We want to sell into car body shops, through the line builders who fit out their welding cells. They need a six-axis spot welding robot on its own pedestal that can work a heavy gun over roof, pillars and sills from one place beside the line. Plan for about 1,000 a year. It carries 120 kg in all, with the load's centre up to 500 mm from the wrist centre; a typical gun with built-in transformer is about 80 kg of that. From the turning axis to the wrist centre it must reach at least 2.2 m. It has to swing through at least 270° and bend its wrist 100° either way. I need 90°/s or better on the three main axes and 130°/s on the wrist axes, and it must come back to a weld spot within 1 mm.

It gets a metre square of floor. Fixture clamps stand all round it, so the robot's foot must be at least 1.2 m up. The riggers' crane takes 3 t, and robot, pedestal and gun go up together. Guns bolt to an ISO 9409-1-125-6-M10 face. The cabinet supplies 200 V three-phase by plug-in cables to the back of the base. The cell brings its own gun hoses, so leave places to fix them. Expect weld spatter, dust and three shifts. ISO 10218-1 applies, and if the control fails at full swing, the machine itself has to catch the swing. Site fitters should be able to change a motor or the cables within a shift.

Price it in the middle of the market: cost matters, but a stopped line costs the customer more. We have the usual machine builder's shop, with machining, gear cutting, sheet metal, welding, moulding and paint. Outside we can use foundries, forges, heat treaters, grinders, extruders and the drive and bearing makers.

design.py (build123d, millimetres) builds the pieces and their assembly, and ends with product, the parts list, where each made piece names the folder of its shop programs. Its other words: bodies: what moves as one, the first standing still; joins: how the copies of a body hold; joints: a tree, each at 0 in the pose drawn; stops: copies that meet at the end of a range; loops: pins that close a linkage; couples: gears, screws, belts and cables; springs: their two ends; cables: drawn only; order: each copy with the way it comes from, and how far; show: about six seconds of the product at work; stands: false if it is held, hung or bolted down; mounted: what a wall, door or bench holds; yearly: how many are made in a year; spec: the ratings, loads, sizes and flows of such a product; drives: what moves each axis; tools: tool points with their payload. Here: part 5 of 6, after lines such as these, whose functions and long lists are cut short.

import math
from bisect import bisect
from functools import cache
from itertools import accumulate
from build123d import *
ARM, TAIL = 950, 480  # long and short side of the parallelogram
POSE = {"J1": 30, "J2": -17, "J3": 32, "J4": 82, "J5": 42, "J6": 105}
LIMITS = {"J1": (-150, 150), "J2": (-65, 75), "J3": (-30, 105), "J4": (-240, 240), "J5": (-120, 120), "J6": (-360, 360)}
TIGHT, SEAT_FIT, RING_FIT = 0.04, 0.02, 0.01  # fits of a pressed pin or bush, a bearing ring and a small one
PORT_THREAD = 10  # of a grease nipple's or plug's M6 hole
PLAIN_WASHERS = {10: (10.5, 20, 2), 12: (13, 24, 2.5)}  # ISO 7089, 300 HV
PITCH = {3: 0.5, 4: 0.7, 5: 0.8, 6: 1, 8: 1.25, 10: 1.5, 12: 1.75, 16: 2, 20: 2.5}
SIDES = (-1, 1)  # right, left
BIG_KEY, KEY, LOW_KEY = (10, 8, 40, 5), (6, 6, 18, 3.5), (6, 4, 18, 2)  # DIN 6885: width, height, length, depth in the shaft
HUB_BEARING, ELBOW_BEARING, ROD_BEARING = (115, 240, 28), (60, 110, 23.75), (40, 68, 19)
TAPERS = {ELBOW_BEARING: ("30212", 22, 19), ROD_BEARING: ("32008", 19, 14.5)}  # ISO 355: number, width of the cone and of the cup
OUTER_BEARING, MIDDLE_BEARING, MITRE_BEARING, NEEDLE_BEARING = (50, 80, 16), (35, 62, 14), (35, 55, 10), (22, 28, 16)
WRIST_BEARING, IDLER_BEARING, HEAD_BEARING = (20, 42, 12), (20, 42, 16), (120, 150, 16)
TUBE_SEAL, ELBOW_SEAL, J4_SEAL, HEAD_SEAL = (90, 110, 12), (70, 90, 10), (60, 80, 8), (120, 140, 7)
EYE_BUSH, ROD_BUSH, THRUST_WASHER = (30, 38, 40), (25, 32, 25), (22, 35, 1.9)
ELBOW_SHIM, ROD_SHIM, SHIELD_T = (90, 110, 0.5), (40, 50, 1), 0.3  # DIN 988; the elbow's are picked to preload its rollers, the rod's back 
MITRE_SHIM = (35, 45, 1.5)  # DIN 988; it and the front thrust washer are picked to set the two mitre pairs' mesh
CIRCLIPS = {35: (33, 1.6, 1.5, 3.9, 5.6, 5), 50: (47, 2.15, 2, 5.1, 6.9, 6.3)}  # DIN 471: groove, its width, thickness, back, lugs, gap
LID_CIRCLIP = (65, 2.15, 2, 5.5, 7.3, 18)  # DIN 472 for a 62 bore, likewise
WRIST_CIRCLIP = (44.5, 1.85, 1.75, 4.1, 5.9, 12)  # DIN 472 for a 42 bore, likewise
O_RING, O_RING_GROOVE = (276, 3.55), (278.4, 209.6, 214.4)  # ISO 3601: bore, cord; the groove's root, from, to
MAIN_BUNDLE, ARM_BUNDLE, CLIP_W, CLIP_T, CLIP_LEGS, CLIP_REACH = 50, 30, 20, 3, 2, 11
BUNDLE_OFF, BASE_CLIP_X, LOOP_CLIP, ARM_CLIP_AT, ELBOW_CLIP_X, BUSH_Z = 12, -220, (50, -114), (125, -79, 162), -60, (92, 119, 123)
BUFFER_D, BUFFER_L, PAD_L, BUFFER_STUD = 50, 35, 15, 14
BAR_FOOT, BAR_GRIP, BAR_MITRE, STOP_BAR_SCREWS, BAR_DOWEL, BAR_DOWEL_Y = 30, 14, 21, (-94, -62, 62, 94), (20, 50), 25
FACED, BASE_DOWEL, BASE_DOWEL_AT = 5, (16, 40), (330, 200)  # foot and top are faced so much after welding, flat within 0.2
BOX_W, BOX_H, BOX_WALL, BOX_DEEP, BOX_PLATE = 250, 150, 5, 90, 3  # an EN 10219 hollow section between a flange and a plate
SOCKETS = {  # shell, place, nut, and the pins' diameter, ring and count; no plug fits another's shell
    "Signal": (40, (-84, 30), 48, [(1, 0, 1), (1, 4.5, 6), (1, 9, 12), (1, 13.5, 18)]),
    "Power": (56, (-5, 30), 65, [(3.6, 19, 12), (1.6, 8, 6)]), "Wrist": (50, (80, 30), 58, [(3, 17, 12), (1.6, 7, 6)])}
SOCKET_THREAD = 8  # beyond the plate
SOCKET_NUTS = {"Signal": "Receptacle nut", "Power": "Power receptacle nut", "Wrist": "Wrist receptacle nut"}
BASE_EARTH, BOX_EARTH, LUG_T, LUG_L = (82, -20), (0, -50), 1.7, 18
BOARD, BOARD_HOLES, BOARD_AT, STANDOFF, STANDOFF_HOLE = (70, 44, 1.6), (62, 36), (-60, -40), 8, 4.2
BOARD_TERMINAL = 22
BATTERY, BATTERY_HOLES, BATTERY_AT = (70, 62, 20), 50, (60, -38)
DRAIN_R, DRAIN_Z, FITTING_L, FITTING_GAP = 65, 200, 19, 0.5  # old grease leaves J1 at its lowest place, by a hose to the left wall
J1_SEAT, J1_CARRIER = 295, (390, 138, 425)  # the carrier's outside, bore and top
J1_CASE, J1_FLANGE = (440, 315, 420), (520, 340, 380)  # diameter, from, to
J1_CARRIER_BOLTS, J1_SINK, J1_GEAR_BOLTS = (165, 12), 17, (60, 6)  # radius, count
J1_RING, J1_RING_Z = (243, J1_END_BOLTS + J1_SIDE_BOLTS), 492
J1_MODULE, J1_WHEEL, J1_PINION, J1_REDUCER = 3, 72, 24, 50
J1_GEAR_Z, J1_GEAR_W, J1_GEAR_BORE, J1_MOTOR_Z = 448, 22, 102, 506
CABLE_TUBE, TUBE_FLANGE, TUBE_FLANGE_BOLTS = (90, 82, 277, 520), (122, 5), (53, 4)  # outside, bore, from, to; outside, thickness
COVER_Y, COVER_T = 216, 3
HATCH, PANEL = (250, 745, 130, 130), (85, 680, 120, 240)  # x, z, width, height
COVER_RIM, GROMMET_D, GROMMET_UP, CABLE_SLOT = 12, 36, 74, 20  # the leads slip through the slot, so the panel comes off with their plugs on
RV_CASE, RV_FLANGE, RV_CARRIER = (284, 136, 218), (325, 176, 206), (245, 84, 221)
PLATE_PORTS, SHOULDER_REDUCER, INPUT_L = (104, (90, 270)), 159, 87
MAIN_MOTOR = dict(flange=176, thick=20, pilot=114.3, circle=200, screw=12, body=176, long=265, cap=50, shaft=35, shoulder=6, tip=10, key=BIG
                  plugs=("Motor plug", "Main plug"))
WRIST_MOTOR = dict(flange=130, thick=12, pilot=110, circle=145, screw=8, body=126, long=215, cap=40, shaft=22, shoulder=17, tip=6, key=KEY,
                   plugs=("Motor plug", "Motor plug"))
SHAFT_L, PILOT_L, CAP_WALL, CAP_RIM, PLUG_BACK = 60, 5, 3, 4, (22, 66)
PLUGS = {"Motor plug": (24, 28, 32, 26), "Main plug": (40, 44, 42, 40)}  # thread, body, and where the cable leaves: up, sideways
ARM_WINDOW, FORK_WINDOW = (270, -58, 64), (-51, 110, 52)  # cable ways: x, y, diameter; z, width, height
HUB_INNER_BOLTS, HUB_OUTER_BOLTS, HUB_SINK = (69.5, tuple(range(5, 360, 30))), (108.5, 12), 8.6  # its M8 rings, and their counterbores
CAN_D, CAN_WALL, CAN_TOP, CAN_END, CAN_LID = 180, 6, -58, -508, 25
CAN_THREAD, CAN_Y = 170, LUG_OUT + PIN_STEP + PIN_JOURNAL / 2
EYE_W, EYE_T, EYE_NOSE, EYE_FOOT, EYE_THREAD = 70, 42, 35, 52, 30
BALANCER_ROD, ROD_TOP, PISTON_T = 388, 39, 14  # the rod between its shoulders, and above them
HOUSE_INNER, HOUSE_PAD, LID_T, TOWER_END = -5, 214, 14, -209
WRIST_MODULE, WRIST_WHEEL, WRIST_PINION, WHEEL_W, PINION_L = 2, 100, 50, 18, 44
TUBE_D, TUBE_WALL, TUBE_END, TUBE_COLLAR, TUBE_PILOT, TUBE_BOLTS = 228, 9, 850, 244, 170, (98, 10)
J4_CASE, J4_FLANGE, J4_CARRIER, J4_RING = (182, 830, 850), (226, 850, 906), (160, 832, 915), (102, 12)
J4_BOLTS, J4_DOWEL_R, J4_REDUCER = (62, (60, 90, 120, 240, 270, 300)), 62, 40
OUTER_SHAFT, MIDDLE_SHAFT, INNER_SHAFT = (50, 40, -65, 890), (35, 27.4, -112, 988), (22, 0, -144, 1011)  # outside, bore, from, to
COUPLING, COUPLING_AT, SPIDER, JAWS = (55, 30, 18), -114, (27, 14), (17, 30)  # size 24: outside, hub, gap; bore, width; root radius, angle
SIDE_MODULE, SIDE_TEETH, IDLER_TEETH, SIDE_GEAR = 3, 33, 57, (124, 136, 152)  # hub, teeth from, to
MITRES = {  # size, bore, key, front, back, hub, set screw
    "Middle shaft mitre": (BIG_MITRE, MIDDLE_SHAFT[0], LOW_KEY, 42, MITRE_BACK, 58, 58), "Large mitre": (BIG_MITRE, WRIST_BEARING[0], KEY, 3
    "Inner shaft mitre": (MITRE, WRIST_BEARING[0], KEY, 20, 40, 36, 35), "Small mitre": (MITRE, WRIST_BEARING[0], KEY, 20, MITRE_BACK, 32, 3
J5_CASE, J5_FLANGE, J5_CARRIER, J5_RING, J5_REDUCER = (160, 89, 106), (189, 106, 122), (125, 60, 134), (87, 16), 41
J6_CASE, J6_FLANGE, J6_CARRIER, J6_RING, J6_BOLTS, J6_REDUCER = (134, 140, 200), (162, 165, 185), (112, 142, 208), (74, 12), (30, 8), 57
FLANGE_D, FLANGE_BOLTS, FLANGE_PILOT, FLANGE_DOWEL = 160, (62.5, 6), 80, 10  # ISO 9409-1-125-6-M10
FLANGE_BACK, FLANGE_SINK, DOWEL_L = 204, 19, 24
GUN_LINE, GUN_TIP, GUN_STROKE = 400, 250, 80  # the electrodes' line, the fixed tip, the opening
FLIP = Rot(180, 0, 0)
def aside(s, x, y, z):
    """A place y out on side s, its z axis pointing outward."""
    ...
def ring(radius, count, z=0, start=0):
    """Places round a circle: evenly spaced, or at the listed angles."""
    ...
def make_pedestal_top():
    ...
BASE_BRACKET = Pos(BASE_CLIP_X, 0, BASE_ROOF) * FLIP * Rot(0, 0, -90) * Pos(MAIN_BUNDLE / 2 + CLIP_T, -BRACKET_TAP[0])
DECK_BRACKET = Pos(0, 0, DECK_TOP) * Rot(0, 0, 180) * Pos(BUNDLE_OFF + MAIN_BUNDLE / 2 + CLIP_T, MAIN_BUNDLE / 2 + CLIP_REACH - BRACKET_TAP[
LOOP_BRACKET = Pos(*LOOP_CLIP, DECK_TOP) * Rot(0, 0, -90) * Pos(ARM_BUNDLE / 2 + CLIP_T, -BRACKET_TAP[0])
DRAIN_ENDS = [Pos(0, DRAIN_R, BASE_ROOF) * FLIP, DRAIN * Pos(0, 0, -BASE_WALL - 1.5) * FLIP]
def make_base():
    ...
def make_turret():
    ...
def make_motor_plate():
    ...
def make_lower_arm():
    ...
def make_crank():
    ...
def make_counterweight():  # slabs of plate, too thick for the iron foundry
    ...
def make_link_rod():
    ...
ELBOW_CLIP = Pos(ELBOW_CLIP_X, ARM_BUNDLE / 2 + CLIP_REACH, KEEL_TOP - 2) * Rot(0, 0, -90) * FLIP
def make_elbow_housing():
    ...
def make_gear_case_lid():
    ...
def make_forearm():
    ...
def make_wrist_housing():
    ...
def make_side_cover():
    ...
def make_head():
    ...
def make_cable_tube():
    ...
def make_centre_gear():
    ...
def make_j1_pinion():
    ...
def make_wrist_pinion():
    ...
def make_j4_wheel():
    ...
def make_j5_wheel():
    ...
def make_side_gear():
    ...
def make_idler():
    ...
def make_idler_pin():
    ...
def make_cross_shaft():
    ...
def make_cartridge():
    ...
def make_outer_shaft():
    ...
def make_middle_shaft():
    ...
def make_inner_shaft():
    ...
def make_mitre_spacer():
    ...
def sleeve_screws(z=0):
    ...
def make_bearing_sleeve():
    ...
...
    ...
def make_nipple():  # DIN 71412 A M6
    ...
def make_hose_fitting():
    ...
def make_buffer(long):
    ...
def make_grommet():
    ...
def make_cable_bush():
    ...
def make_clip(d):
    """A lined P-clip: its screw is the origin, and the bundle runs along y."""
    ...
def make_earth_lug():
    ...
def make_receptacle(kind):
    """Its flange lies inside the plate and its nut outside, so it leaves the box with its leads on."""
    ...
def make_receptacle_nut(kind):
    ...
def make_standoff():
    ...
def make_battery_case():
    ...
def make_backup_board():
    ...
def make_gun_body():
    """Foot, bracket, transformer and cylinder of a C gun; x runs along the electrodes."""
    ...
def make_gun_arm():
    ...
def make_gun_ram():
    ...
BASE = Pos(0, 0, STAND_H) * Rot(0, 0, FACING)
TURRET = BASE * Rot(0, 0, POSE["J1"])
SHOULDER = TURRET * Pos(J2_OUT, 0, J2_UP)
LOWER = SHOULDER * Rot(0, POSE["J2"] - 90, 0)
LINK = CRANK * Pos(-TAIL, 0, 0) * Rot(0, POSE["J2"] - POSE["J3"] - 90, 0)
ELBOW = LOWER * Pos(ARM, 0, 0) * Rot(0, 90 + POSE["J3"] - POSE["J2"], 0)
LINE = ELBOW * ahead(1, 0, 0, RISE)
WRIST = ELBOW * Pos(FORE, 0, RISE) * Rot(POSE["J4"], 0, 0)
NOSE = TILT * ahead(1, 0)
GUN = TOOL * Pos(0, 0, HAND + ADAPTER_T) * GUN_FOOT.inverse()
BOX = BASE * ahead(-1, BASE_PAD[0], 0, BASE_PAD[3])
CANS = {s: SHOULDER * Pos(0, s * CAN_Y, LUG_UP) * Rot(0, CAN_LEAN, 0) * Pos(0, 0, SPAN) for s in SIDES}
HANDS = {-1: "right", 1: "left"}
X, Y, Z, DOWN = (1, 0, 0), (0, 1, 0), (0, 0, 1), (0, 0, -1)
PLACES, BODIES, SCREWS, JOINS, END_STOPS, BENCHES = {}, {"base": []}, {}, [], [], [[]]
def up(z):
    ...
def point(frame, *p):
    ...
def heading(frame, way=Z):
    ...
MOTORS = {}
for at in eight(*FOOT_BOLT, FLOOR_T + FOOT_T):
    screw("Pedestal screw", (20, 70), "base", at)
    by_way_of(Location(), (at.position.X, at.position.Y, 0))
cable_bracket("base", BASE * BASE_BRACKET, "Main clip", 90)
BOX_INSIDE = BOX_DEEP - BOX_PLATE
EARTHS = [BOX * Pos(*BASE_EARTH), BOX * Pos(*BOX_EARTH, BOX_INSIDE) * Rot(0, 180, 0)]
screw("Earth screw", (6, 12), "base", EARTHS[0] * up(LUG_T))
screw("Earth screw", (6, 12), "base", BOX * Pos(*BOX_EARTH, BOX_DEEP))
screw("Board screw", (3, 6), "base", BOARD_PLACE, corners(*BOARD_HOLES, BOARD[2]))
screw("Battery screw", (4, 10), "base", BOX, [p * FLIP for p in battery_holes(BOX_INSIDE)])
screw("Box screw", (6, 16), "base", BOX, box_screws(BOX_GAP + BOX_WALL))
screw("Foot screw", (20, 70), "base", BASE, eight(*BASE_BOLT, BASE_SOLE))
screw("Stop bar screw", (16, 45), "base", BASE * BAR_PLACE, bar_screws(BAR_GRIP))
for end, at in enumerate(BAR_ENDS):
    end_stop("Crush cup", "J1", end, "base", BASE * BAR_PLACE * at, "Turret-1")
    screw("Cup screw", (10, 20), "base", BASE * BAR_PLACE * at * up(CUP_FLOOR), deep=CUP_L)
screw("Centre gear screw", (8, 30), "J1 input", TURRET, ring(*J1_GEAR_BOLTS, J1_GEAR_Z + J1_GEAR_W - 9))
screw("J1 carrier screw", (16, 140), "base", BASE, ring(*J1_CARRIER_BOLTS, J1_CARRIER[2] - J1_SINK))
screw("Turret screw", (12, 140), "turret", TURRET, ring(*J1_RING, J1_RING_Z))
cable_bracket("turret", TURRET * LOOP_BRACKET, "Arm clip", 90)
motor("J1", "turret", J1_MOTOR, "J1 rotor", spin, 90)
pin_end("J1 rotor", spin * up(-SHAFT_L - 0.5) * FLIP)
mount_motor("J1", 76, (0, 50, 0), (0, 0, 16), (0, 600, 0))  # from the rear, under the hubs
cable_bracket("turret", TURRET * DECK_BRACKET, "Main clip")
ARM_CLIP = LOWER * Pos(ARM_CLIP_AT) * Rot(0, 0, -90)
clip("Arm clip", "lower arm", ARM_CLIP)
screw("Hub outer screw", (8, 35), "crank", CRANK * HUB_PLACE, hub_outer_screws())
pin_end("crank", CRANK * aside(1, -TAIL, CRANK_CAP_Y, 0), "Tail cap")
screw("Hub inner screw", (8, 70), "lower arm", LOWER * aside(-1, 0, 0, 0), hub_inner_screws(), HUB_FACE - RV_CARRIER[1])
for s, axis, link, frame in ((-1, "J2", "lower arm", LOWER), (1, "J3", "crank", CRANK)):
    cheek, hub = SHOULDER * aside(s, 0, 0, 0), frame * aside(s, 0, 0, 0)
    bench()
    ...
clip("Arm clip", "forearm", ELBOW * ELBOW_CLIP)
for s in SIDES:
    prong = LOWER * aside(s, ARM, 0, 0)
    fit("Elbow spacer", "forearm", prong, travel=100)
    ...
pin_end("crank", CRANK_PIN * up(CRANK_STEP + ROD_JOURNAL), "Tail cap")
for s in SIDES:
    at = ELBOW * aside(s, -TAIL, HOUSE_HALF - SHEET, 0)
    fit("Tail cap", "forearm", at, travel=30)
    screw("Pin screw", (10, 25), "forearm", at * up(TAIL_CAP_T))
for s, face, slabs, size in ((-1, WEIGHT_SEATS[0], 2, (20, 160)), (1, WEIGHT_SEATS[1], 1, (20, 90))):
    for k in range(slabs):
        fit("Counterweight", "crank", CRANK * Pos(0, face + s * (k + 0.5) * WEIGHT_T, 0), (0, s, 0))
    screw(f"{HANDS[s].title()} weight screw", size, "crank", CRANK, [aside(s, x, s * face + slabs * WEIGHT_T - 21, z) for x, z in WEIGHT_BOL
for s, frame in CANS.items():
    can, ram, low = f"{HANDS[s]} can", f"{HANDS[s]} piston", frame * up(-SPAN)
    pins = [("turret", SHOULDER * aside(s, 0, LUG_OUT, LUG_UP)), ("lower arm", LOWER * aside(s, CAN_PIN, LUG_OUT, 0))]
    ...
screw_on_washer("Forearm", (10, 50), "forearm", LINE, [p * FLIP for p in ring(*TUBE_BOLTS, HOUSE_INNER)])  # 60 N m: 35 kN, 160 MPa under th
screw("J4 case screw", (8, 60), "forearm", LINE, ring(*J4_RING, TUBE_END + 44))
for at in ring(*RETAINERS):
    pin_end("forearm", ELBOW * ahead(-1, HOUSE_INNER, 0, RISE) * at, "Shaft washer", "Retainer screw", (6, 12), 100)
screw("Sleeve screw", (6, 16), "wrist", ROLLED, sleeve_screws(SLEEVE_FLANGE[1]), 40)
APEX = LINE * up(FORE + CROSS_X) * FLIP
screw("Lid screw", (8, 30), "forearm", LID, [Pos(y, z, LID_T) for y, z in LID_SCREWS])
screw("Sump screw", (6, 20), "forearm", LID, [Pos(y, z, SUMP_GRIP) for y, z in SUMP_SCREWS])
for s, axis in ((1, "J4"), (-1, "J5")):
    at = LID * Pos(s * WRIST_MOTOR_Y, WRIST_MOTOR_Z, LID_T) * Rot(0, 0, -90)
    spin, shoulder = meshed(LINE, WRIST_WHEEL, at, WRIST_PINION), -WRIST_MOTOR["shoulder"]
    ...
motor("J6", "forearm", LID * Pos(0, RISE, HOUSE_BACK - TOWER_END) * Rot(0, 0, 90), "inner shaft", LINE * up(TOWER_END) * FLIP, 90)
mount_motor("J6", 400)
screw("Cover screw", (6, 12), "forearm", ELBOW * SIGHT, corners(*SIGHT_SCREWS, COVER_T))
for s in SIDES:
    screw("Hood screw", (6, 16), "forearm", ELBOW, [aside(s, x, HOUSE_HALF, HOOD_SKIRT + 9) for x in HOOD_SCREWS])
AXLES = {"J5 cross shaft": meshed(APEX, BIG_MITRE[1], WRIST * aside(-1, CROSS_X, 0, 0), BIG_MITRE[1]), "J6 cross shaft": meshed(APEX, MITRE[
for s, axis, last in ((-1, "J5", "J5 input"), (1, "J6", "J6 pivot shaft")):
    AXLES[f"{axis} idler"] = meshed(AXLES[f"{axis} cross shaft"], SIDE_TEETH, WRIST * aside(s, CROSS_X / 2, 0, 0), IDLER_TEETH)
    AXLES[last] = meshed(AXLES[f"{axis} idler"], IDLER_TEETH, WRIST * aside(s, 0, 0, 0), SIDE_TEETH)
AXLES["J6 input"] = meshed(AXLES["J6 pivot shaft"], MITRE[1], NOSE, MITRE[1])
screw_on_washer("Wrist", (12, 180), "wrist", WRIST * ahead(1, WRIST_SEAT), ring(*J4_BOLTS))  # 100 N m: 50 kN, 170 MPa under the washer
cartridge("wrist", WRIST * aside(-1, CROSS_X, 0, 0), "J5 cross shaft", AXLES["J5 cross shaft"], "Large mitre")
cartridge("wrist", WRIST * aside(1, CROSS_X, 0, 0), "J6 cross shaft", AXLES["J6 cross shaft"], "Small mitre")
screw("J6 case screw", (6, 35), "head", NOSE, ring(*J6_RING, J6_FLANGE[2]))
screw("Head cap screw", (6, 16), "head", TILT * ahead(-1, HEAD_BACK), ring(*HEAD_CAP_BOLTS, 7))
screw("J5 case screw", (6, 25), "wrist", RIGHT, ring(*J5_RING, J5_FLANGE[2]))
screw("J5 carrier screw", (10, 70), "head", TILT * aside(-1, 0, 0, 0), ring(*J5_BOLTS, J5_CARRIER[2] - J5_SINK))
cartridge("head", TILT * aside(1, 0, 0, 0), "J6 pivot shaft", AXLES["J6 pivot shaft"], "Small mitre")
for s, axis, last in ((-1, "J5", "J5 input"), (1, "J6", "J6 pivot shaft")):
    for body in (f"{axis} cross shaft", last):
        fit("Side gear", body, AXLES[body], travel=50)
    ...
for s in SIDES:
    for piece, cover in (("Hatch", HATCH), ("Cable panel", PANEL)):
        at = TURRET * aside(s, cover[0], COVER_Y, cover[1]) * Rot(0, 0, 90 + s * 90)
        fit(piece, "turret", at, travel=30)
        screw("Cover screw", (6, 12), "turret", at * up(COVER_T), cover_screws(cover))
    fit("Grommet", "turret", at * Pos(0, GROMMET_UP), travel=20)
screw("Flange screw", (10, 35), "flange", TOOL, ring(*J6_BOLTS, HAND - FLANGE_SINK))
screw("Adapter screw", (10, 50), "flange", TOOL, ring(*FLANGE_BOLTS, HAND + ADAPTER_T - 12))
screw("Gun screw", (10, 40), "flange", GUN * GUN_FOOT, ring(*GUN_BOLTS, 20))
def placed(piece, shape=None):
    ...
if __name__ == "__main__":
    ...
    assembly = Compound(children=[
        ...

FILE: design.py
        *placed("Pedestal top", make_pedestal_top()),  # Pedestal top
        *placed("Pedestal screw"),  # Pedestal screw
        *placed("Base dowel", make_stud(BASE_DOWEL[0] + RING_FIT, 0, BASE_DOWEL[1])),  # Base dowel
        *placed("Base", make_base()),  # Base
        *placed("Hose fitting", make_hose_fitting()),  # Hose fitting
        *placed("Cable bracket", make_cable_bracket()),  # Cable bracket
        *placed("Bracket screw"),  # Bracket screw
        *placed("Main clip", make_clip(MAIN_BUNDLE)),  # Main clip
        *placed("Clip screw"),  # Clip screw
        *placed("Earth lug", make_earth_lug()),  # Earth lug
        *placed("Earth screw"),  # Earth screw
        *placed("Box gasket", make_box_gasket()),  # Box gasket
        *placed("Box flange", make_box_flange()),  # Box flange
        *placed("Connector box", make_connector_box()),  # Connector box
        *placed("Connector plate", make_connector_plate()),  # Connector plate
        *placed("Earth nut", make_nut(6, 10, 5.2, 1.8)),  # Earth nut
        *placed("Standoff", make_standoff()),  # Standoff
        *placed("Backup board", make_backup_board()),  # Backup board
        *placed("Board screw"),  # Board screw
        *placed("Signal receptacle", make_receptacle("Signal")),  # Signal receptacle
        *placed("Receptacle nut", make_receptacle_nut("Signal")),  # Receptacle nut
        *placed("Power receptacle", make_receptacle("Power")),  # Power receptacle
        *placed("Power receptacle nut", make_receptacle_nut("Power")),  # Power receptacle nut
        *placed("Wrist receptacle", make_receptacle("Wrist")),  # Wrist receptacle
        *placed("Wrist receptacle nut", make_receptacle_nut("Wrist")),  # Wrist receptacle nut
        *placed("Battery case", make_battery_case()),  # Battery case
        *placed("Battery screw"),  # Battery screw
        *placed("Box screw"),  # Box screw
        *placed("Stop bar", make_stop_bar()),  # Stop bar
        *placed("Stop bar screw"),  # Stop bar screw
        *placed("Stop bar dowel", make_stud(BAR_DOWEL[0] + RING_FIT, 0, BAR_DOWEL[1])),  # Stop bar dowel
        *placed("Crush cup", make_crush_cup()),  # Crush cup
        *placed("Cup screw"),  # Cup screw
        *placed("Cable tube", make_cable_tube()),  # Cable tube
        *placed("Tube screw", make_button_screw()),  # Tube screw
        *placed("Turret", make_turret()),  # Turret
        *placed("Tube seal", make_lip_seal(*TUBE_SEAL)),  # Tube seal
        *placed("J1 reducer carrier", make_j1_carrier()),  # J1 reducer carrier
        *placed("J1 reducer case", make_j1_case()),  # J1 reducer case
        *placed("J1 reducer input", make_j1_input()),  # J1 reducer input
        *placed("Centre gear", make_centre_gear()),  # Centre gear
        *placed("Centre gear screw"),  # Centre gear screw
        *placed("Turret screw"),  # Turret screw
        *placed("J1 carrier screw"),  # J1 carrier screw
        *placed("Foot screw"),  # Foot screw
        *placed("Main motor", make_motor_case(MAIN_MOTOR)),  # Main motor
        *placed("Main rotor", make_motor_rotor(MAIN_MOTOR)),  # Main rotor
        *placed("Main brake", make_motor_brake(MAIN_MOTOR)),  # Main brake
        *placed("Main pulse coder", make_pulse_coder(MAIN_MOTOR)),  # Main pulse coder
        *placed("Main cap", make_main_cap()),  # Main cap
        *placed("Cap screw"),  # Cap screw
        *placed("Motor key", make_key(*BIG_KEY)),  # Motor key
        *placed("Motor plug", make_motor_plug(*PLUGS["Motor plug"])),  # Motor plug
        *placed("Main plug", make_motor_plug(*PLUGS["Main plug"])),  # Main plug
        *placed("J1 pinion", make_j1_pinion()),  # J1 pinion
        *placed("Pin washer", make_pin_washer()),  # Pin washer
        *placed("Pin screw"),  # Pin screw
        *placed("Main motor screw"),  # Main motor screw
        *placed("Grease nipple", make_nipple()),  # Grease nipple
        *placed("Grease plug", make_stud(6, -6, 0)),  # Grease plug
        *placed("Lower arm", make_lower_arm()),  # Lower arm
        *placed("Cable bush", make_cable_bush()),  # Cable bush
        *placed("Fold pad", make_buffer(PAD_L)),  # Fold pad
        *placed("Hub shim", make_hub_shim()),  # Hub shim
        *placed("Hub bearing inner", make_hub_inner_ring()),  # Hub bearing inner
        *placed("Hub bearing outer", make_hub_outer_ring()),  # Hub bearing outer
        *placed("Hub outer screw"),  # Hub outer screw
        *placed("Hub inner screw"),  # Hub inner screw
        *placed("Crank", make_crank()),  # Crank
        *placed("Crank pin", make_crank_pin()),  # Crank pin
        *placed("Fillet ring", make_fillet_ring()),  # Fillet ring
        *placed("Tail cap", make_tail_cap()),  # Tail cap
        *placed("Shoulder reducer case", make_shoulder_case()),  # Shoulder reducer case
        *placed("Shoulder reducer carrier", make_shoulder_carrier()),  # Shoulder reducer carrier
        *placed("O-ring", make_o_ring()),  # O-ring
        *placed("Hub screw"),  # Hub screw
        *placed("Motor plate", make_motor_plate()),  # Motor plate
        *placed("Plate screw"),  # Plate screw
        *placed("Shoulder reducer input", make_shoulder_input()),  # Shoulder reducer input
        *placed("Input gear screw"),  # Input gear screw
        *placed("Stop block", make_stop_block()),  # Stop block
        *placed("Stop screw"),  # Stop screw
        *placed("Buffer", make_buffer(BUFFER_L)),  # Buffer
        *placed("Elbow housing", make_elbow_housing()),  # Elbow housing
        *placed("Arm clip", make_clip(ARM_BUNDLE)),  # Arm clip
        *placed("Elbow pin", make_elbow_pin()),  # Elbow pin
        *placed("Elbow spacer", make_elbow_spacer()),  # Elbow spacer
        *placed("Elbow seal", make_lip_seal(*ELBOW_SEAL)),  # Elbow seal
        *placed("Elbow bearing inner", make_cone(*ELBOW_BEARING)),  # Elbow bearing inner
        *placed("Elbow bearing outer", make_cup(*ELBOW_BEARING)),  # Elbow bearing outer
        *placed("Elbow shim", make_shim(*ELBOW_SHIM)),  # Elbow shim
        *placed("Elbow cap", make_elbow_cap()),  # Elbow cap
        *placed("Elbow cap screw"),  # Elbow cap screw
        *placed("Link rod", make_link_rod()),  # Link rod
        *placed("Rod bearing inner", make_cone(*ROD_BEARING)),  # Rod bearing inner
        *placed("Rod bearing outer", make_cup(*ROD_BEARING)),  # Rod bearing outer
        *placed("Rod shield", make_rod_shield()),  # Rod shield
        *placed("Rod shim", make_shim(*ROD_SHIM)),  # Rod shim
        *placed("Cone spacer", make_cone_spacer()),  # Cone spacer
        *placed("Tail pin", make_tail_pin()),  # Tail pin
        *placed("Tail sleeve", make_tail_sleeve()),  # Tail sleeve
        *placed("Counterweight", make_counterweight()),  # Counterweight
        *placed("Right weight screw"),  # Right weight screw
        *placed("Left weight screw"),  # Left weight screw
        *placed("Pivot pin", make_pivot_pin()),  # Pivot pin
        *placed("Can bottom", make_can_bottom()),  # Can bottom
        *placed("Can", make_can()),  # Can
        *placed("Rod bush", make_sleeve(*ROD_BUSH, TIGHT + SEAT_FIT)),  # Rod bush
        *placed("Outer spring", make_outer_spring()),  # Outer spring
        *placed("Inner spring", make_inner_spring()),  # Inner spring
        *placed("Balancer rod", make_balancer_rod()),  # Balancer rod
        *placed("Piston", make_piston()),  # Piston
        *placed("Piston nut", make_nut(20, 30, 18, 6)),  # Piston nut
        *placed("Can head", make_can_head()),  # Can head
        *placed("Head stud", make_stud(20, -2 * EYE_THREAD, 0)),  # Head stud
        *placed("Eye block", make_eye_block()),  # Eye block
        *placed("Eye bush", make_sleeve(*EYE_BUSH, TIGHT + SEAT_FIT)),  # Eye bush
        *placed("Pivot screw"),  # Pivot screw
        *placed("Forearm", make_forearm()),  # Forearm
        *placed("Forearm washer", make_plain_washer(*PLAIN_WASHERS[10])),  # Forearm washer
        *placed("Forearm screw"),  # Forearm screw
        *placed("J4 reducer case", make_j4_case()),  # J4 reducer case
        *placed("J4 reducer carrier", make_j4_carrier()),  # J4 reducer carrier
        *placed("J4 reducer input", make_j4_input()),  # J4 reducer input
        *placed("J4 reducer seal", make_lip_seal(*J4_SEAL)),  # J4 reducer seal
        *placed("J4 case screw"),  # J4 case screw
        *placed("Outer shaft", make_outer_shaft()),  # Outer shaft
        *placed("Outer circlip", make_circlip(*CIRCLIPS[OUTER_SHAFT[0]])),  # Outer circlip
        *placed("Outer shaft bearing inner", make_inner_ring(*OUTER_BEARING)),  # Outer shaft bearing inner
        *placed("Outer shaft bearing outer", make_outer_ring(*OUTER_BEARING)),  # Outer shaft bearing outer
        *placed("Low key", make_key(*LOW_KEY)),  # Low key
        *placed("Shaft washer", make_shaft_washer()),  # Shaft washer
        *placed("Retainer screw"),  # Retainer screw
        *placed("J4 wheel", make_j4_wheel()),  # J4 wheel
        *placed("Middle shaft", make_middle_shaft()),  # Middle shaft
        *placed("Middle circlip", make_circlip(*CIRCLIPS[MIDDLE_SHAFT[0]])),  # Middle circlip
        *placed("J5 wheel", make_j5_wheel()),  # J5 wheel
        *placed("Middle shaft bearing inner", make_inner_ring(*MIDDLE_BEARING)),  # Middle shaft bearing inner
        *placed("Middle shaft bearing outer", make_outer_ring(*MIDDLE_BEARING)),  # Middle shaft bearing outer
        *placed("Lid bearing inner", make_inner_ring(*MIDDLE_BEARING)),  # Lid bearing inner
        *placed("Lid bearing outer", make_outer_ring(*MIDDLE_BEARING)),  # Lid bearing outer

        *placed("Lid circlip", make_bore_circlip(*LID_CIRCLIP)),  # Lid circlip
        *placed("Needle bearing", make_sleeve(*NEEDLE_BEARING, play=0.03)),  # Needle bearing
        *placed("Bearing sleeve", make_bearing_sleeve()),  # Bearing sleeve
        *placed("Sleeve screw"),  # Sleeve screw
        *placed("Mitre spacer", make_mitre_spacer()),  # Mitre spacer
        *placed("Mitre bearing inner", make_inner_ring(*MITRE_BEARING, 0.5)),  # Mitre bearing inner
        *placed("Mitre bearing outer", make_outer_ring(*MITRE_BEARING, 0.5)),  # Mitre bearing outer
        *placed("Mitre shim", make_shim(*MITRE_SHIM)),  # Mitre shim
        *placed("Middle shaft mitre", make_mitre(*MITRES["Middle shaft mitre"])),  # Middle shaft mitre
        *placed("Mitre screw", make_stud(6, -6, 0)),  # Mitre screw
        *placed("Inner shaft", make_inner_shaft()),  # Inner shaft
        *placed("Key", make_key(*KEY)),  # Key
        *placed("Inner shaft mitre", make_mitre(*MITRES["Inner shaft mitre"])),  # Inner shaft mitre
        *placed("Thrust washer", make_sleeve(*THRUST_WASHER)),  # Thrust washer
        *placed("Coupling hub", make_coupling_hub()),  # Coupling hub
        *placed("Coupling spider", make_coupling_spider()),  # Coupling spider
        *placed("Set screw", make_stud(6, -8, 0)),  # Set screw
        *placed("Gear case lid", make_gear_case_lid()),  # Gear case lid
        *placed("Lid screw"),  # Lid screw
        *placed("Sump screw"),  # Sump screw
        *placed("Wrist motor", make_motor_case(WRIST_MOTOR)),  # Wrist motor
        *placed("Wrist rotor", make_motor_rotor(WRIST_MOTOR)),  # Wrist rotor
        *placed("Wrist brake", make_motor_brake(WRIST_MOTOR)),  # Wrist brake
        *placed("Wrist pulse coder", make_pulse_coder(WRIST_MOTOR)),  # Wrist pulse coder
        *placed("Wrist cap", make_wrist_cap()),  # Wrist cap
        *placed("Wrist pinion", make_wrist_pinion()),  # Wrist pinion
        *placed("Shaft screw", make_button_screw()),  # Shaft screw
        *placed("Wrist motor screw"),  # Wrist motor screw
        *placed("Sight cover", make_sight_cover()),  # Sight cover
        *placed("Hood", make_hood()),  # Hood
        *placed("Hood end", make_hood_end()),  # Hood end
        *placed("Hood screw"),  # Hood screw
        *placed("Dowel", make_stud(FLANGE_DOWEL + RING_FIT, 0, DOWEL_L)),  # Dowel
        *placed("Wrist housing", make_wrist_housing()),  # Wrist housing
        *placed("Wrist washer", make_plain_washer(*PLAIN_WASHERS[12])),  # Wrist washer
        *placed("Wrist screw"),  # Wrist screw
        *placed("Cartridge", make_cartridge()),  # Cartridge
        *placed("Wrist bearing inner", make_inner_ring(*WRIST_BEARING)),  # Wrist bearing inner
        *placed("Wrist bearing outer", make_outer_ring(*WRIST_BEARING)),  # Wrist bearing outer
        *placed("Cross shaft", make_cross_shaft()),  # Cross shaft
        *placed("Large mitre", make_mitre(*MITRES["Large mitre"])),  # Large mitre
        *placed("Cartridge screw"),  # Cartridge screw
        *placed("Small mitre", make_mitre(*MITRES["Small mitre"])),  # Small mitre
        *placed("Head", make_head()),  # Head
        *placed("J6 reducer case", make_j6_case()),  # J6 reducer case
        *placed("J6 reducer carrier", make_j6_carrier()),  # J6 reducer carrier
        *placed("J6 reducer input", make_j6_input()),  # J6 reducer input
        *placed("Wrist circlip", make_bore_circlip(*WRIST_CIRCLIP)),  # Wrist circlip
        *placed("J6 case screw"),  # J6 case screw
        *placed("Head cap", make_head_cap()),  # Head cap
        *placed("Head cap screw"),  # Head cap screw
        *placed("J5 reducer case", make_j5_case()),  # J5 reducer case
        *placed("J5 reducer carrier", make_j5_carrier()),  # J5 reducer carrier
        *placed("J5 reducer input", make_j5_input()),  # J5 reducer input
        *placed("J5 case screw"),  # J5 case screw
        *placed("J5 carrier screw"),  # J5 carrier screw
        *placed("Head seal", make_lip_seal(*HEAD_SEAL)),  # Head seal
        *placed("Head bearing inner", make_inner_ring(*HEAD_BEARING)),  # Head bearing inner
        *placed("Head bearing outer", make_outer_ring(*HEAD_BEARING)),  # Head bearing outer
        *placed("Side gear", make_side_gear()),  # Side gear
        *placed("Idler pin", make_idler_pin()),  # Idler pin
        *placed("Idler", make_idler()),  # Idler
        *placed("Idler bearing inner", make_inner_ring(*IDLER_BEARING)),  # Idler bearing inner
        *placed("Idler bearing outer", make_outer_ring(*IDLER_BEARING)),  # Idler bearing outer
        *placed("Idler screw"),  # Idler screw
        *placed("Side cover", make_side_cover()),  # Side cover
        *placed("Side cover screw"),  # Side cover screw
        *placed("Hatch", make_hatch()),  # Hatch
        *placed("Cover screw"),  # Cover screw
        *placed("Cable panel", make_cable_panel()),  # Cable panel
        *placed("Grommet", make_grommet()),  # Grommet
        *placed("Tool flange", make_tool_flange()),  # Tool flange
        *placed("Flange screw"),  # Flange screw
        *placed("Gun adapter", make_gun_adapter()),  # Gun adapter
        *placed("Adapter screw"),  # Adapter screw
        *placed("Gun body", make_gun_body()),  # Gun body
        *placed("Gun arm", make_gun_arm()),  # Gun arm
        *placed("Gun ram", make_gun_ram()),  # Gun ram
        *placed("Gun screw"),  # Gun screw
    ])


# What each piece is

YELLOW, BLACK, BLUE, DARK = "#d9cf24 paint", "#151515 paint", "#141c66 paint", "blackened steel"
MADE = {  # 42CrMo4 bar comes quenched and tempered, and the end washers are treated so after cutting; the foundry stress relieves the iron and ages the A356 to T6
    ("mild steel S235", "#5f7c82 paint"): ["Floor plate"],
    ("mild steel S235", BLUE): ["Pedestal foot", "Pedestal top"],
    ("mild steel S235", "#ececf4 paint"): ["Pedestal tube"],
    ("mild steel S235", YELLOW): ["Hatch", "Cable panel", "Sight cover", "Counterweight"],
    ("mild steel S235", DARK): ["Stop bar", "Stop block", "Cable bracket", "Crush cup"],
    ("structural steel S355", YELLOW): ["Can", "Can bottom", "Can head", "Eye block"],
    ("steel DC01", YELLOW): ["Hood", "Hood end"],
    ("mild steel S235", "#2c2e30 paint"): ["Box flange", "Connector box", "Connector plate"],
    ("rubber NBR", "black rubber"): ["Box gasket"],
    ("cast iron", BLACK): ["Base"],
    ("cast iron", YELLOW): ["Motor plate"],
    ("cast iron", "cast iron"): ["Piston"],
    ("ductile iron", YELLOW): ["Turret", "Lower arm", "Crank", "Link rod", "Head"],
    ("aluminium A356", YELLOW): ["Elbow housing", "Forearm", "Wrist housing", "Side cover"],
    ("aluminium A356", "aluminium"): ["Gear case lid"],
    ("aluminium 6061-T6", YELLOW): ["Head cap"],
    ("aluminium 6061-T6", "#e08a2c paint"): ["Gun adapter"],
    ("aluminium 7075-T6", "anodised aluminium"): ["Cartridge"],
    ("steel C45", DARK): ["Elbow cap", "Tool flange"],
    ("steel C45", "steel"): ["Cable tube", "Tail sleeve", "Fillet ring", "Cone spacer", "Elbow spacer", "Mitre spacer", "Bearing sleeve", "Outer shaft", "Middle shaft", "Inner shaft"],
    ("alloy steel 42CrMo4", DARK): ["Pivot pin", "Crank pin", "Balancer rod", "Tail cap", "Pin washer", "Shaft washer"],
    ("case-hardening steel 16MnCr5", "steel"): ["Centre gear", "J1 pinion", "Wrist pinion", "J4 wheel", "J5 wheel", "Side gear", "Idler"],
    ("alloy steel 42CrMo4", "steel"): ["Idler pin", "Cross shaft", "Elbow pin", "Tail pin"],
    ("spring steel", DARK): ["Outer spring", "Inner spring"],
    ("PC-ABS V0", "#b5231a plastic"): ["Main cap", "Wrist cap"],
    ("FR4", "green plastic"): ["Backup board"],
    ("steel DC01", "steel"): ["Hub shim"],
}
PIECES = {name: {"folder": name.lower().replace(" ", "_"), "material": material, "finish": finish} for (material, finish), names in MADE.items() for name in names}
# Screws are grade 12.9. Every thread takes locking compound, which also seals it, and each flat joint of a grease room flange sealant
PIECES |= {name: {"bought": f"ISO4762 M{d}x{long}", "finish": DARK} for name, (d, long) in SCREWS.items()}


def threads(d, places, depth, male=False, pitch=None):
    return [{"male": male, "d": d, "pitch": pitch or PITCH[d], "from": point(p), "to": point(p, 0, 0, -depth)} for p in places]


def buy(name, material, finish, parts):
    """A bought unit; parts: piece -> grams, or grams and its threads."""
    for piece, data in parts.items():
        grams, tapping = data if isinstance(data, tuple) else (data, [])
        PIECES[piece] = {"bought": name, "material": material, "finish": finish, "grams": grams} | ({"threads": tapping} if tapping else {})


PIECES["Can"]["threads"] = threads(CAN_THREAD, [up(CAN_TOP - 8)], CAN_LID - 5, pitch=2)
PIECES["Can head"]["threads"] = threads(CAN_THREAD, [up(CAN_TOP - 12)], CAN_LID - 12, True, 2) + threads(20, [up(-EYE_FOOT)], CAN_LID + 6)
PIECES["Eye block"]["threads"] = threads(20, [aside(-1, 0, EYE_FOOT, 0)], EYE_FOOT - EYE_BUSH[1] / 2)
PIECES["Balancer rod"]["threads"] = threads(20, [up(-5)], EYE_THREAD - 5, True) + threads(20, [up(BALANCER_ROD + ROD_TOP)], ROD_TOP - 5, True)
for kind, sizes, rating, (case, rotor, brake) in (("Main", MAIN_MOTOR, "4.5 kW 30 N m", (21000, 7000, 3500)), ("Wrist", WRIST_MOTOR, "2.5 kW 10 N m", (8000, 2600, 1400))):
    shells = [threads(PLUGS[plug][0], [at * up(10)], 10, True, 1.5)[0] for plug, at in zip(sizes["plugs"], plug_places(sizes))]
    buy(f"AC servo motor 200 V {rating} at stall, up to 3000 rpm, flange {sizes['flange']}, with shaft seal, 90 V spring brake, thermostat and safety-rated absolute pulse coder", "steel", BLACK, {
        f"{kind} motor": (case, threads(4, cap_screws(sizes, sizes["long"]), 12) + shells),
        f"{kind} rotor": (rotor, threads(sizes["tip"], [up(-SHAFT_L) * FLIP], 28)), f"{kind} brake": brake, f"{kind} pulse coder": 300})
    PIECES[f"{kind} rotor"]["finish"] = PIECES[f"{kind} brake"]["finish"] = "steel"
buy(f"hollow cycloidal reducer {J1_REDUCER}:1, 4900 N m, flange {J1_FLANGE[0]}, with main bearings and seal", "steel", "steel", {
    "J1 reducer case": (58000, threads(12, ring(*J1_RING, J1_FLANGE[2]), J1_FLANGE[2] - J1_FLANGE[1])), "J1 reducer carrier": 88000,
    "J1 reducer input": (8000, threads(8, ring(*J1_GEAR_BOLTS, J1_GEAR_Z), 20))})
buy(f"cycloidal reducer {SHOULDER_REDUCER}:1, 4900 N m, flange {RV_FLANGE[0]}, with main bearings, seal and input gear", "steel", "steel",
    {"Shoulder reducer case": 14000, "Shoulder reducer carrier": 42000, "Shoulder reducer input": 1000})
buy(f"hollow cycloidal reducer {J4_REDUCER}:1, 680 N m, flange {J4_FLANGE[0]}, closed, with main bearings, seals and grease ports", "steel", "steel", {
    "J4 reducer case": (8500, threads(6, j4_ports(), PORT_THREAD)), "J4 reducer carrier": (9000, threads(12, ring(*J4_BOLTS, J4_CARRIER[2]), 26) + threads(6, sleeve_screws(), 12)),
    "J4 reducer input": 800, "J4 reducer seal": 25})
PIECES["J4 reducer seal"] |= {"material": "rubber NBR", "finish": "black rubber"}
buy(f"cycloidal reducer {J5_REDUCER}:1, 784 N m, flange {J5_FLANGE[0]}, with main bearings, seal and input shaft", "steel", "steel",
    {"J5 reducer case": 3000, "J5 reducer carrier": 6000, "J5 reducer input": (320, threads(6, [up(SIDE_GEAR[2] - 0.5)], 17))})
buy(f"cycloidal reducer {J6_REDUCER}:1, 412 N m, flange {J6_FLANGE[0]}, with main bearings, seal and input shaft", "steel", "steel",
    {"J6 reducer case": 2500, "J6 reducer carrier": (3800, threads(10, ring(*J6_BOLTS, J6_CARRIER[2]), 25)), "J6 reducer input": 580})
PIECES["J4 reducer case"]["finish"] = PIECES["J6 reducer case"]["finish"] = YELLOW
buy("sealed and greased crossed roller bearing RU178X, {} x {} x {}".format(*HUB_BEARING), "bearing steel 100Cr6", "ground steel", {
    "Hub bearing inner": (2800, threads(8, ring(*HUB_INNER_BOLTS, HUB_BEARING[2]), HUB_BEARING[2])), "Hub bearing outer": 4000})
for piece, name, sizes, grams in (("Mitre", "thin ball bearing 61907-2RS C3", MITRE_BEARING, 75), ("Head", "thin ball bearing 61824", HEAD_BEARING, 560),
                                  ("Outer shaft", "ball bearing 6010-2RS", OUTER_BEARING, 260), ("Middle shaft", "ball bearing 6007-2RS", MIDDLE_BEARING, 160),
                                  ("Lid", "cylindrical roller bearing NU1007 C3", MIDDLE_BEARING, 160), ("Idler", "double row angular contact ball bearing 3004", IDLER_BEARING, 90)):
    buy("{}, {} x {} x {}".format(name, *sizes), "bearing steel 100Cr6", "ground steel", {f"{piece} bearing inner": grams / 3, f"{piece} bearing outer": 2 * grams / 3})
for piece, sizes, cone, cup in (("Elbow", ELBOW_BEARING, 590, 290), ("Rod", ROD_BEARING, 180, 90)):
    buy("greased tapered roller bearing {}, {} x {} x {}".format(TAPERS[sizes][0], *sizes), "bearing steel 100Cr6", "ground steel", {f"{piece} bearing inner": cone, f"{piece} bearing outer": cup})
for piece, name, sizes, material, finish, grams in (
        ("Tube seal", "rotary shaft seal", TUBE_SEAL, "rubber NBR", "black rubber", 40), ("Elbow seal", "rotary shaft seal", ELBOW_SEAL, "rubber NBR", "black rubber", 35),
        ("Head seal", "rotary shaft seal", HEAD_SEAL, "rubber NBR", "black rubber", 45), ("Needle bearing", "needle bearing HK2216", NEEDLE_BEARING, "steel", "steel", 24),
        ("Eye bush", "sintered bronze bush", EYE_BUSH, "sintered bronze", "bronze", 115), ("Rod bush", "sintered bronze bush", ROD_BUSH, "sintered bronze", "bronze", 52),
        ("Thrust washer", "bronze thrust washer", THRUST_WASHER, "phosphor bronze", "bronze", 9),
        ("Elbow shim", "shim ring DIN988", ELBOW_SHIM, "steel", "steel", 12), ("Rod shim", "shim ring DIN988", ROD_SHIM, "steel", "steel", 5.5),
        ("Mitre shim", "shim ring DIN988", MITRE_SHIM, "steel", "steel", 7.2)):
    buy("{} {} x {} x {}".format(name, *sizes), material, finish, {piece: grams})
for piece, sizes, grams in (("Motor key", BIG_KEY, 24), ("Key", KEY, 5), ("Low key", LOW_KEY, 3)):
    buy("parallel key DIN6885 A {} x {} x {}".format(*sizes), "steel C45", "steel", {piece: grams})
for (piece, (sizes, d, _, _, _, hub, z)), grams in zip(MITRES.items(), (350, 480, 150, 250)):
    buy("carburised stock mitre gear, module {}, {} teeth, bore {} with keyway".format(*sizes, d), "case-hardening steel 16MnCr5", "steel",
        {piece: (grams, threads(6, [aside(1, 0, hub / 2, z)], (hub - d) / 2))})
for (piece, (d, *_)), amps, grams in zip(PLUGS.items(), (46, 70), (90, 260)):
    buy(f"keyed elbow plug with coupling ring M{d} x 1.5, 250 V {amps} A", "aluminium", "#4a4c3c paint", {piece: (grams, threads(d, [up(10)], 10, pitch=1.5))})
for kind, rating, grams, nut in (("Signal", "37 pins, 50 V 5 A", 110, 12), ("Power", "250 V, 12 pins of 70 A and 6 brake pins", 230, 19), ("Wrist", "250 V, 12 pins of 40 A and 6 brake pins", 180, 15)):
    d = SOCKETS[kind][0]
    buy(f"keyed round receptacle M{d} x 1.5, IP67, {rating}", "aluminium", "#4a4c3c paint", {f"{kind} receptacle": (grams, threads(d, [up(SOCKET_THREAD)], SOCKET_THREAD + BOX_PLATE, True, 1.5))})
    buy(f"jam nut M{d} x 1.5", "aluminium", "#4a4c3c paint", {SOCKET_NUTS[kind]: (nut, threads(d, [up(6)], 6, pitch=1.5))})
buy("hub of a backlash-free jaw coupling, size 24, bore 22 with keyway", "aluminium", "aluminium",
    {"Coupling hub": (180, threads(6, [aside(-1, 0, COUPLING[0] / 2, COUPLING[1] / 2)], (COUPLING[0] - INNER_SHAFT[0]) / 2))})
buy("polyurethane spider for a jaw coupling, size 24, 98 Shore A, 60 N m", "TPU", "#b5231a plastic", {"Coupling spider": 15})
buy("push-in fitting M6 for 6 mm hose", "brass", "nickel", {"Hose fitting": (11, threads(6, [up(0)], 5, True))})
buy("tinned copper tube lug for 6 mm2 and M6", "copper", "tin", {"Earth lug": 2})
for piece, d, grams in (("Main clip", MAIN_BUNDLE, 42), ("Arm clip", ARM_BUNDLE, 28)):
    buy(f"P-clip {d} mm, band {CLIP_W} wide, rubber-lined steel, M6", "steel", "zinc steel", {piece: grams})
buy(f"split rubber cable bush for a {ARM_WINDOW[2]} hole", "rubber", "black rubber", {"Cable bush": 80})
buy("metal sealing ring for a tapered roller bearing, bore {}, outside {}".format(*ROD_BEARING), "steel", "zinc steel", {"Rod shield": 5})
buy("closed battery case with four AA cells, 6 V", "ABS", "black plastic", {"Battery case": (130, threads(4, ring(BATTERY_HOLES / 2, 2, 10), 10))})
buy("grease nipple DIN71412 A M6", "steel", "zinc steel", {"Grease nipple": (4, threads(6, [up(0)], 5.5, True))})
for piece, long, grams in (("Buffer", BUFFER_L, 120), ("Fold pad", PAD_L, 70)):
    buy(f"rubber buffer {BUFFER_D} x {long} with M10 stud, 70 Shore A", "rubber", "black rubber", {piece: (grams, threads(10, [up(0)], BUFFER_STUD, True))})
for piece, d, grams in (("Outer circlip", OUTER_SHAFT[0], 10), ("Middle circlip", MIDDLE_SHAFT[0], 4)):
    buy("shaft circlip DIN 471 {0} x {3}, groove {1} x {2}".format(d, *CIRCLIPS[d]), "spring steel", DARK, {piece: grams})
    PIECES[piece]["flexible"] = True
for piece, d, sizes, grams in (("Lid circlip", MIDDLE_BEARING[1], LID_CIRCLIP, 12), ("Wrist circlip", WRIST_BEARING[1], WRIST_CIRCLIP, 5.4)):
    buy("bore circlip DIN 472 {0} x {3}, groove {1} x {2}".format(d, *sizes), "spring steel", DARK, {piece: grams})
    PIECES[piece]["flexible"] = True
buy("split rubber grommet for a 36 hole in 3 mm sheet", "rubber", "black rubber", {"Grommet": 8})
buy("O-ring {} x {} NBR".format(*O_RING), "rubber NBR", "black rubber", {"O-ring": 9})
buy("water-cooled spot welding C gun with 54 kVA transformer, air cylinder of 100 bore and its valve", "steel", "#4a2c2c paint", {"Gun body": 66000, "Gun arm": 11000, "Gun ram": 3000})
PIECES["Gun arm"] |= {"material": "copper", "finish": "copper"}
PIECES["Gun ram"] |= {"material": "copper", "finish": "copper"}
PIECES |= {piece: {"bought": name} for piece, name in (
    ("Wrist bearing inner", "BEARING 6004"), ("Wrist bearing outer", "BEARING 6004"), ("Shaft screw", "ISO7380 M6x16"), ("Set screw", "ISO4026 M6x8"),
    ("Tube screw", "ISO7380 M6x16"), ("Mitre screw", "ISO4026 M6x6"), ("Grease plug", "ISO4026 M6x6"), ("Earth nut", "ISO7040 M6"),
    ("Piston nut", "ISO7040 M20"), ("Head stud", "ROD M20x60"), ("Dowel", "ISO2338 10x24"), ("Standoff", "STANDOFF M3x8"),
    ("Base dowel", "ISO2338 16x40"), ("Stop bar dowel", "ISO2338 20x50"), ("Forearm washer", "ISO7089 M10"), ("Wrist washer", "ISO7089 M12"))}


# How it moves

def hinge(name, on, moves, frame, axis=Z, **more):
    if name in LIMITS:
        more["range"] = [end - POSE[name] for end in LIMITS[name]]
    return {"name": name, "type": "hinge", "on": on, "moves": moves, "at": point(frame), "axis": heading(frame, axis), **more}


def middle(axis):
    return sum(LIMITS[axis]) / 2


# J2 and J3 limit each other: the controller keeps them within 70 degrees, so each has its whole range when the other stands in its middle.
JOINTS = [
    hinge("J1", "base", "turret", BASE * up(J1_FLANGE[2])),
    hinge("J2", "turret", "lower arm", SHOULDER * Pos(0, -RV_FLANGE[1], 0), Y, after={"J3": middle("J2") - POSE["J3"]}),
    hinge("J3", "turret", "crank", SHOULDER * Pos(0, RV_FLANGE[1], 0), Y, after={"J2": middle("J3") - POSE["J2"]}),
    hinge("elbow", "lower arm", "forearm", ELBOW, Y),
    hinge("link rod", "crank", "link rod", LINK, Y),
    hinge("J4", "forearm", "wrist", LINE * up(TUBE_END)),
    hinge("J5", "wrist", "head", WRIST, Y),
    hinge("J6", "head", "flange", NOSE * up(J6_FLANGE[1])),
    {"name": "gun", "type": "slide", "on": "flange", "moves": "gun ram", "at": point(GUN, 0, 0, GUN_LINE), "axis": heading(GUN, X), "range": [0, GUN_STROKE]},
    hinge("J1 input", "turret", "J1 input", TURRET * up(J1_GEAR_Z)),
    *[hinge(f"{axis} rotor", m["body"], f"{axis} rotor", m["frame"]) for axis, m in MOTORS.items() if axis != "J6"],
    hinge("outer shaft", "forearm", "outer shaft", LINE),
    hinge("middle shaft", "wrist", "middle shaft", APEX),  # its rear bearing is in the forearm
    hinge("inner shaft", "wrist", "inner shaft", APEX),  # it runs on needles in the middle shaft
    *[hinge(name, "head" if name in ("J6 input", "J6 pivot shaft") else "wrist", name, frame * up(SIDE_GEAR[1])) for name, frame in AXLES.items()],
]
LOOPS, SPRINGS = [{"between": ["link rod", "forearm"], "at": point(LINK, ARM, 0, 0), "axis": heading(LINK, Y)}], []
for k, (s, frame) in enumerate(CANS.items(), 1):
    can, ram = f"{HANDS[s]} can", f"{HANDS[s]} piston"
    JOINTS += [hinge(can, "lower arm", can, frame, Y),
               {"name": ram, "type": "slide", "on": can, "moves": ram, "at": point(frame, 0, 0, CAN_END), "axis": heading(frame, DOWN)}]
    LOOPS.append({"between": [ram, "turret"], "at": point(frame, 0, 0, -SPAN), "axis": heading(frame, Y)})
    SPRINGS += [{"copy": f"{size} spring-{k}", "from": [can, point(frame, 0, 0, SPRING_SEAT)], "to": [ram, point(frame, 0, 0, SPRING_SEAT + SPRING_FITTED)]} for size in ("Outer", "Inner")]

# The wrist is a differential: the J5 and J6 motors also turn with J4, and the J6 motor with J5. The controller adds these turns.
# Each couple gives only the turn that its own axis asks for
WRIST_STAGE, IDLER_STAGE = WRIST_WHEEL / WRIST_PINION, IDLER_TEETH / SIDE_TEETH
COUPLES = [{"follows": follows, "drive": drive, "ratio": ratio, "between": [a, b]} | ({"unit": True} if "reducer" in a else {}) for follows, drive, ratio, a, b in (
    ("J1 input", "J1", J1_REDUCER, "J1 reducer input-1", "J1 reducer carrier-1"),
    ("J1 rotor", "J1 input", -J1_WHEEL / J1_PINION, "J1 pinion-1", "Centre gear-1"),
    ("J2 rotor", "J2", -SHOULDER_REDUCER, "Shoulder reducer input-1", "Shoulder reducer carrier-1"),
    ("J3 rotor", "J3", SHOULDER_REDUCER, "Shoulder reducer input-2", "Shoulder reducer carrier-2"),
    ("outer shaft", "J4", -J4_REDUCER, "J4 reducer input-1", "J4 reducer carrier-1"),
    ("J4 rotor", "outer shaft", WRIST_STAGE, "Wrist pinion-1", "J4 wheel-1"),
    ("J5 input", "J5", -J5_REDUCER, "J5 reducer input-1", "J5 reducer carrier-1"),
    ("J5 idler", "J5 input", -1 / IDLER_STAGE, "Idler-1", "Side gear-2"),
    ("J5 cross shaft", "J5 idler", -IDLER_STAGE, "Side gear-1", "Idler-1"),
    ("middle shaft", "J5 cross shaft", -1, "Middle shaft mitre-1", "Large mitre-1"),
    ("J5 rotor", "middle shaft", -WRIST_STAGE, "Wrist pinion-2", "J5 wheel-1"),
    ("J6 input", "J6", J6_REDUCER, "J6 reducer input-1", "J6 reducer carrier-1"),
    ("J6 pivot shaft", "J6 input", -1, "Small mitre-3", "Small mitre-2"),
    ("J6 idler", "J6 pivot shaft", -1 / IDLER_STAGE, "Idler-2", "Side gear-4"),
    ("J6 cross shaft", "J6 idler", -IDLER_STAGE, "Side gear-3", "Idler-2"),
    ("inner shaft", "J6 cross shaft", -1, "Inner shaft mitre-1", "Small mitre-1"),
)]

# Rated torque is the lesser of motor x ratio x 0.8 and the reducer's rating; peak is 2.5 times that.
# A tool may load J4 and J5 with 590 N m, which is 120 kg at 500 from the wrist centre; this gun takes 540.
# At full lean the four springs take 3100 N m off J2. The J6 motor turns with J5 as well as with J4
DRIVES = [{"joint": axis, "by": MOTORS[axis]["by"], "rated": rated, "peak": peak, "speed": speed, "brake": True} | ({"with": also} if also else {}) for axis, rated, peak, speed, also in (
    ("J1", 3600, 9000, 100, None), ("J2", 3816, 9540, 110, None), ("J3", 3816, 9540, 100, None),
    ("J4", 640, 1600, 210, None), ("J5", 656, 1640, 150, "J4"), ("J6", 412, 1030, 210, "J4"))]
DRIVES.append({"joint": "gun", "by": ["Gun body-1", "Gun ram-1"], "rated": 3900, "peak": 4700, "speed": 300})  # at 5 and 6 bar

# The harness
LEADS = {"Power": (17, 10), "Wrist": (12, 18), "Signal": (7, 21)}  # by receptacle: a cable's diameter, and how far it lies off the bundle's middle
CLOCK = {"J1": 0, "J4": 60, "J3": 120, "J6": 180, "J2": 240, "J5": 300}  # a motor's place round the bundle
SOCKET_RING, ARM_RINGS = 10, (11, 7)  # how far off it lies at its receptacle, and as a signal or power cable in the arm
BACK = (-1, 0, 0)


def stations(body, frame, *rows):
    return [(body, Vector(point(frame, *at)), Vector(heading(frame, way))) for at, way in rows]


def clipped(body, frame, d, way=1):
    return stations(body, frame, *[((d / 2 + CLIP_REACH, way * s * CLIP_W / 2, d / 2 + CLIP_T), (0, way, 0)) for s in SIDES])


def lane(route, off):
    """One cable's points in a bundle: it starts so far off the middle, and keeps its place round the bends."""
    points = []
    for (_, _, before), (body, at, way) in zip(route[:1] + route, route):
        off -= (before + way) * (off.dot(way) / (1 + before.dot(way)))
        points.append((body, at + off, way))
    return points


def cable(d, route, finish="black rubber"):
    return {"d": d, "finish": finish, "through": [[body, list(at), list(way)] for body, at, way in route]}

# A free turn in the base shares J1's twist with the rise through the tube: 1.5 m between the clips, 100 degrees a metre.
TRUNK = [*clipped("base", BASE * BASE_BRACKET * BRACKET_CLIP * Rot(0, 0, 90), MAIN_BUNDLE),
         *stations("base", BASE, ((-100, -95, 125), (0.6, -1, -0.2)), ((70, -195, 85), (1, 0.15, -0.15)), ((220, -20, 60), Y), ((110, 170, 55), BACK),
                   ((0, 75, 80), (-0.1, -1, 0.5)), ((0, 0, 200), Z), ((0, 0, J1_SEAT), Z)),
         *stations("turret", TURRET, ((0, 0, CABLE_TUBE[3]), Z)), *clipped("turret", TURRET * DECK_BRACKET * BRACKET_CLIP, MAIN_BUNDLE)]
# Between a clip on the deck and one on the lower arm, a bight beside the J1 motor rolls out as J2 leans forward. A wave in the arm does so for the elbow.
BRANCH = [*stations("turret", TURRET, ((-BUNDLE_OFF, 0, 680), Z), ((-36, -57, 745), (-0.45, -0.9, 0)), ((-65, -114, 680), DOWN), ((0, -114, 617), X)),
          *clipped("turret", TURRET * LOOP_BRACKET * BRACKET_CLIP * Rot(0, 0, 90), ARM_BUNDLE),
          *stations("turret", TURRET, ((205, -114, 600), X), ((310, -114, 700), Z), ((210, -112, 800), (-1, 0, 0.15)), ((105, -110, 940), (-0.25, 0, 1))),
          *clipped("lower arm", ARM_CLIP, ARM_BUNDLE),
          *stations("lower arm", LOWER, ((205, -92, 200), (1, 0.5, 0)), ((*ARM_WINDOW[:2], 130), DOWN), ((*ARM_WINDOW[:2], 85), DOWN),
                    ((370, -60, -35), X), ((500, 70, -40), X), ((630, -60, -40), X), ((730, 0, FORK_WINDOW[0]), X), ((835, 0, FORK_WINDOW[0]), X)),
          *stations("forearm", ELBOW, ((34, 0, 30), (-1, 0, 0.8)), ((-6, 0, 45), BACK)), *clipped("forearm", ELBOW * ELBOW_CLIP, ARM_BUNDLE), *stations("forearm", ELBOW, ((-100, 0, 40), BACK))]


def harness(axis, power):
    """From a receptacle through the base and up the J1 axis to a motor's plug."""
    m = MOTORS[axis]
    kind = "Signal" if not power else "Power" if m["kind"] == "Main" else "Wrist"
    (d, out), (x, y), plug = LEADS[kind], SOCKETS[kind][1], m["plugs"][power]
    _, _, high, reach = PLUGS[m["sizes"]["plugs"][power]]
    side = lambda beside: Vector(heading(TURRET * Rot(0, 0, CLOCK[axis] + beside * (not power)), X))
    way = lane(TRUNK[::-1], side(30) * out)[::-1]
    way[:0] = lane(stations("base", BOX, ((x, y, BOX_DEEP - 16), DOWN), ((0.4 * x, 0.4 * y, -15), DOWN)), (way[0][1] - TRUNK[0][1]) * (SOCKET_RING / out))
    if axis == "J1":
        way += stations("turret", plug, ((0, -reach - 10, high), Y))
    elif axis in ("J2", "J3"):
        s = 1 if axis == "J3" else -1
        way += stations("turret", TURRET, *[((PANEL[0] + (4 if power else -9), s * at, PANEL[1] + GROMMET_UP), (0, s, 0)) for at in (COVER_Y - 30, COVER_Y + 15)])
    else:
        way += lane(BRANCH, side(60) * ARM_RINGS[power])
        if axis == "J6":
            way += stations("forearm", ELBOW, ((-335, 0, 15 + 12 * power), BACK), ((-400 + 12 * power, 45, 120), (0, 0.6, 1)),
                            ((TOWER_END - WRIST_MOTOR["long"] + PLUG_BACK[power], 95, 295), Z))
    return cable(d, way + stations(m["body"], plug, ((0, -reach, high), Y)))


def box_lead(start, end):
    """A lead that loops through the connector box."""
    crown = (Vector(start) + Vector(end)) / 2
    return cable(4, stations("base", BOX, (start, DOWN), ((crown.X, crown.Y, 35), (end[0] - start[0], end[1] - start[1], 0)), (end, Z)))


def earth_lead(lug, kind, *crown):
    x, y = SOCKETS[kind][1]
    return cable(4, stations("base", lug, ((0, LUG_L, 3), Y)) + stations("base", BOX, *[(at, Y) for at in crown], ((x + 22, y, BOX_DEEP - 16), Z)), "green-yellow plastic")


TERMINALS = [(BOARD_AT[0] + s * BOARD_TERMINAL, BOARD_AT[1], BOX_DEEP - STANDOFF - BOARD[2]) for s in SIDES]
CABLES = [harness(axis, power) for axis in LIMITS for power in (1, 0)]
CABLES += [box_lead((*BATTERY_AT, BOX_INSIDE - 2), TERMINALS[1]), box_lead(TERMINALS[0], (SOCKETS["Signal"][1][0], SOCKETS["Signal"][1][1] - 17, BOX_DEEP - 16))]
CABLES += [earth_lead(EARTHS[0], "Wrist"), earth_lead(EARTHS[1], "Power", (12, 4, 56))]
CABLES.append(cable(6, [stations("base", BASE * at, ((0, 0, FITTING_L), way))[0] for at, way in zip(DRAIN_ENDS, (Z, DOWN))], "white plastic"))  # J1's drain hose


def go(seconds, **angles):
    return {"move": {axis: angle - POSE.get(axis, 0) for axis, angle in angles.items()}, "seconds": seconds}


WELD = [go(0.3, gun=GUN_STROKE), go(0.3, gun=0)]
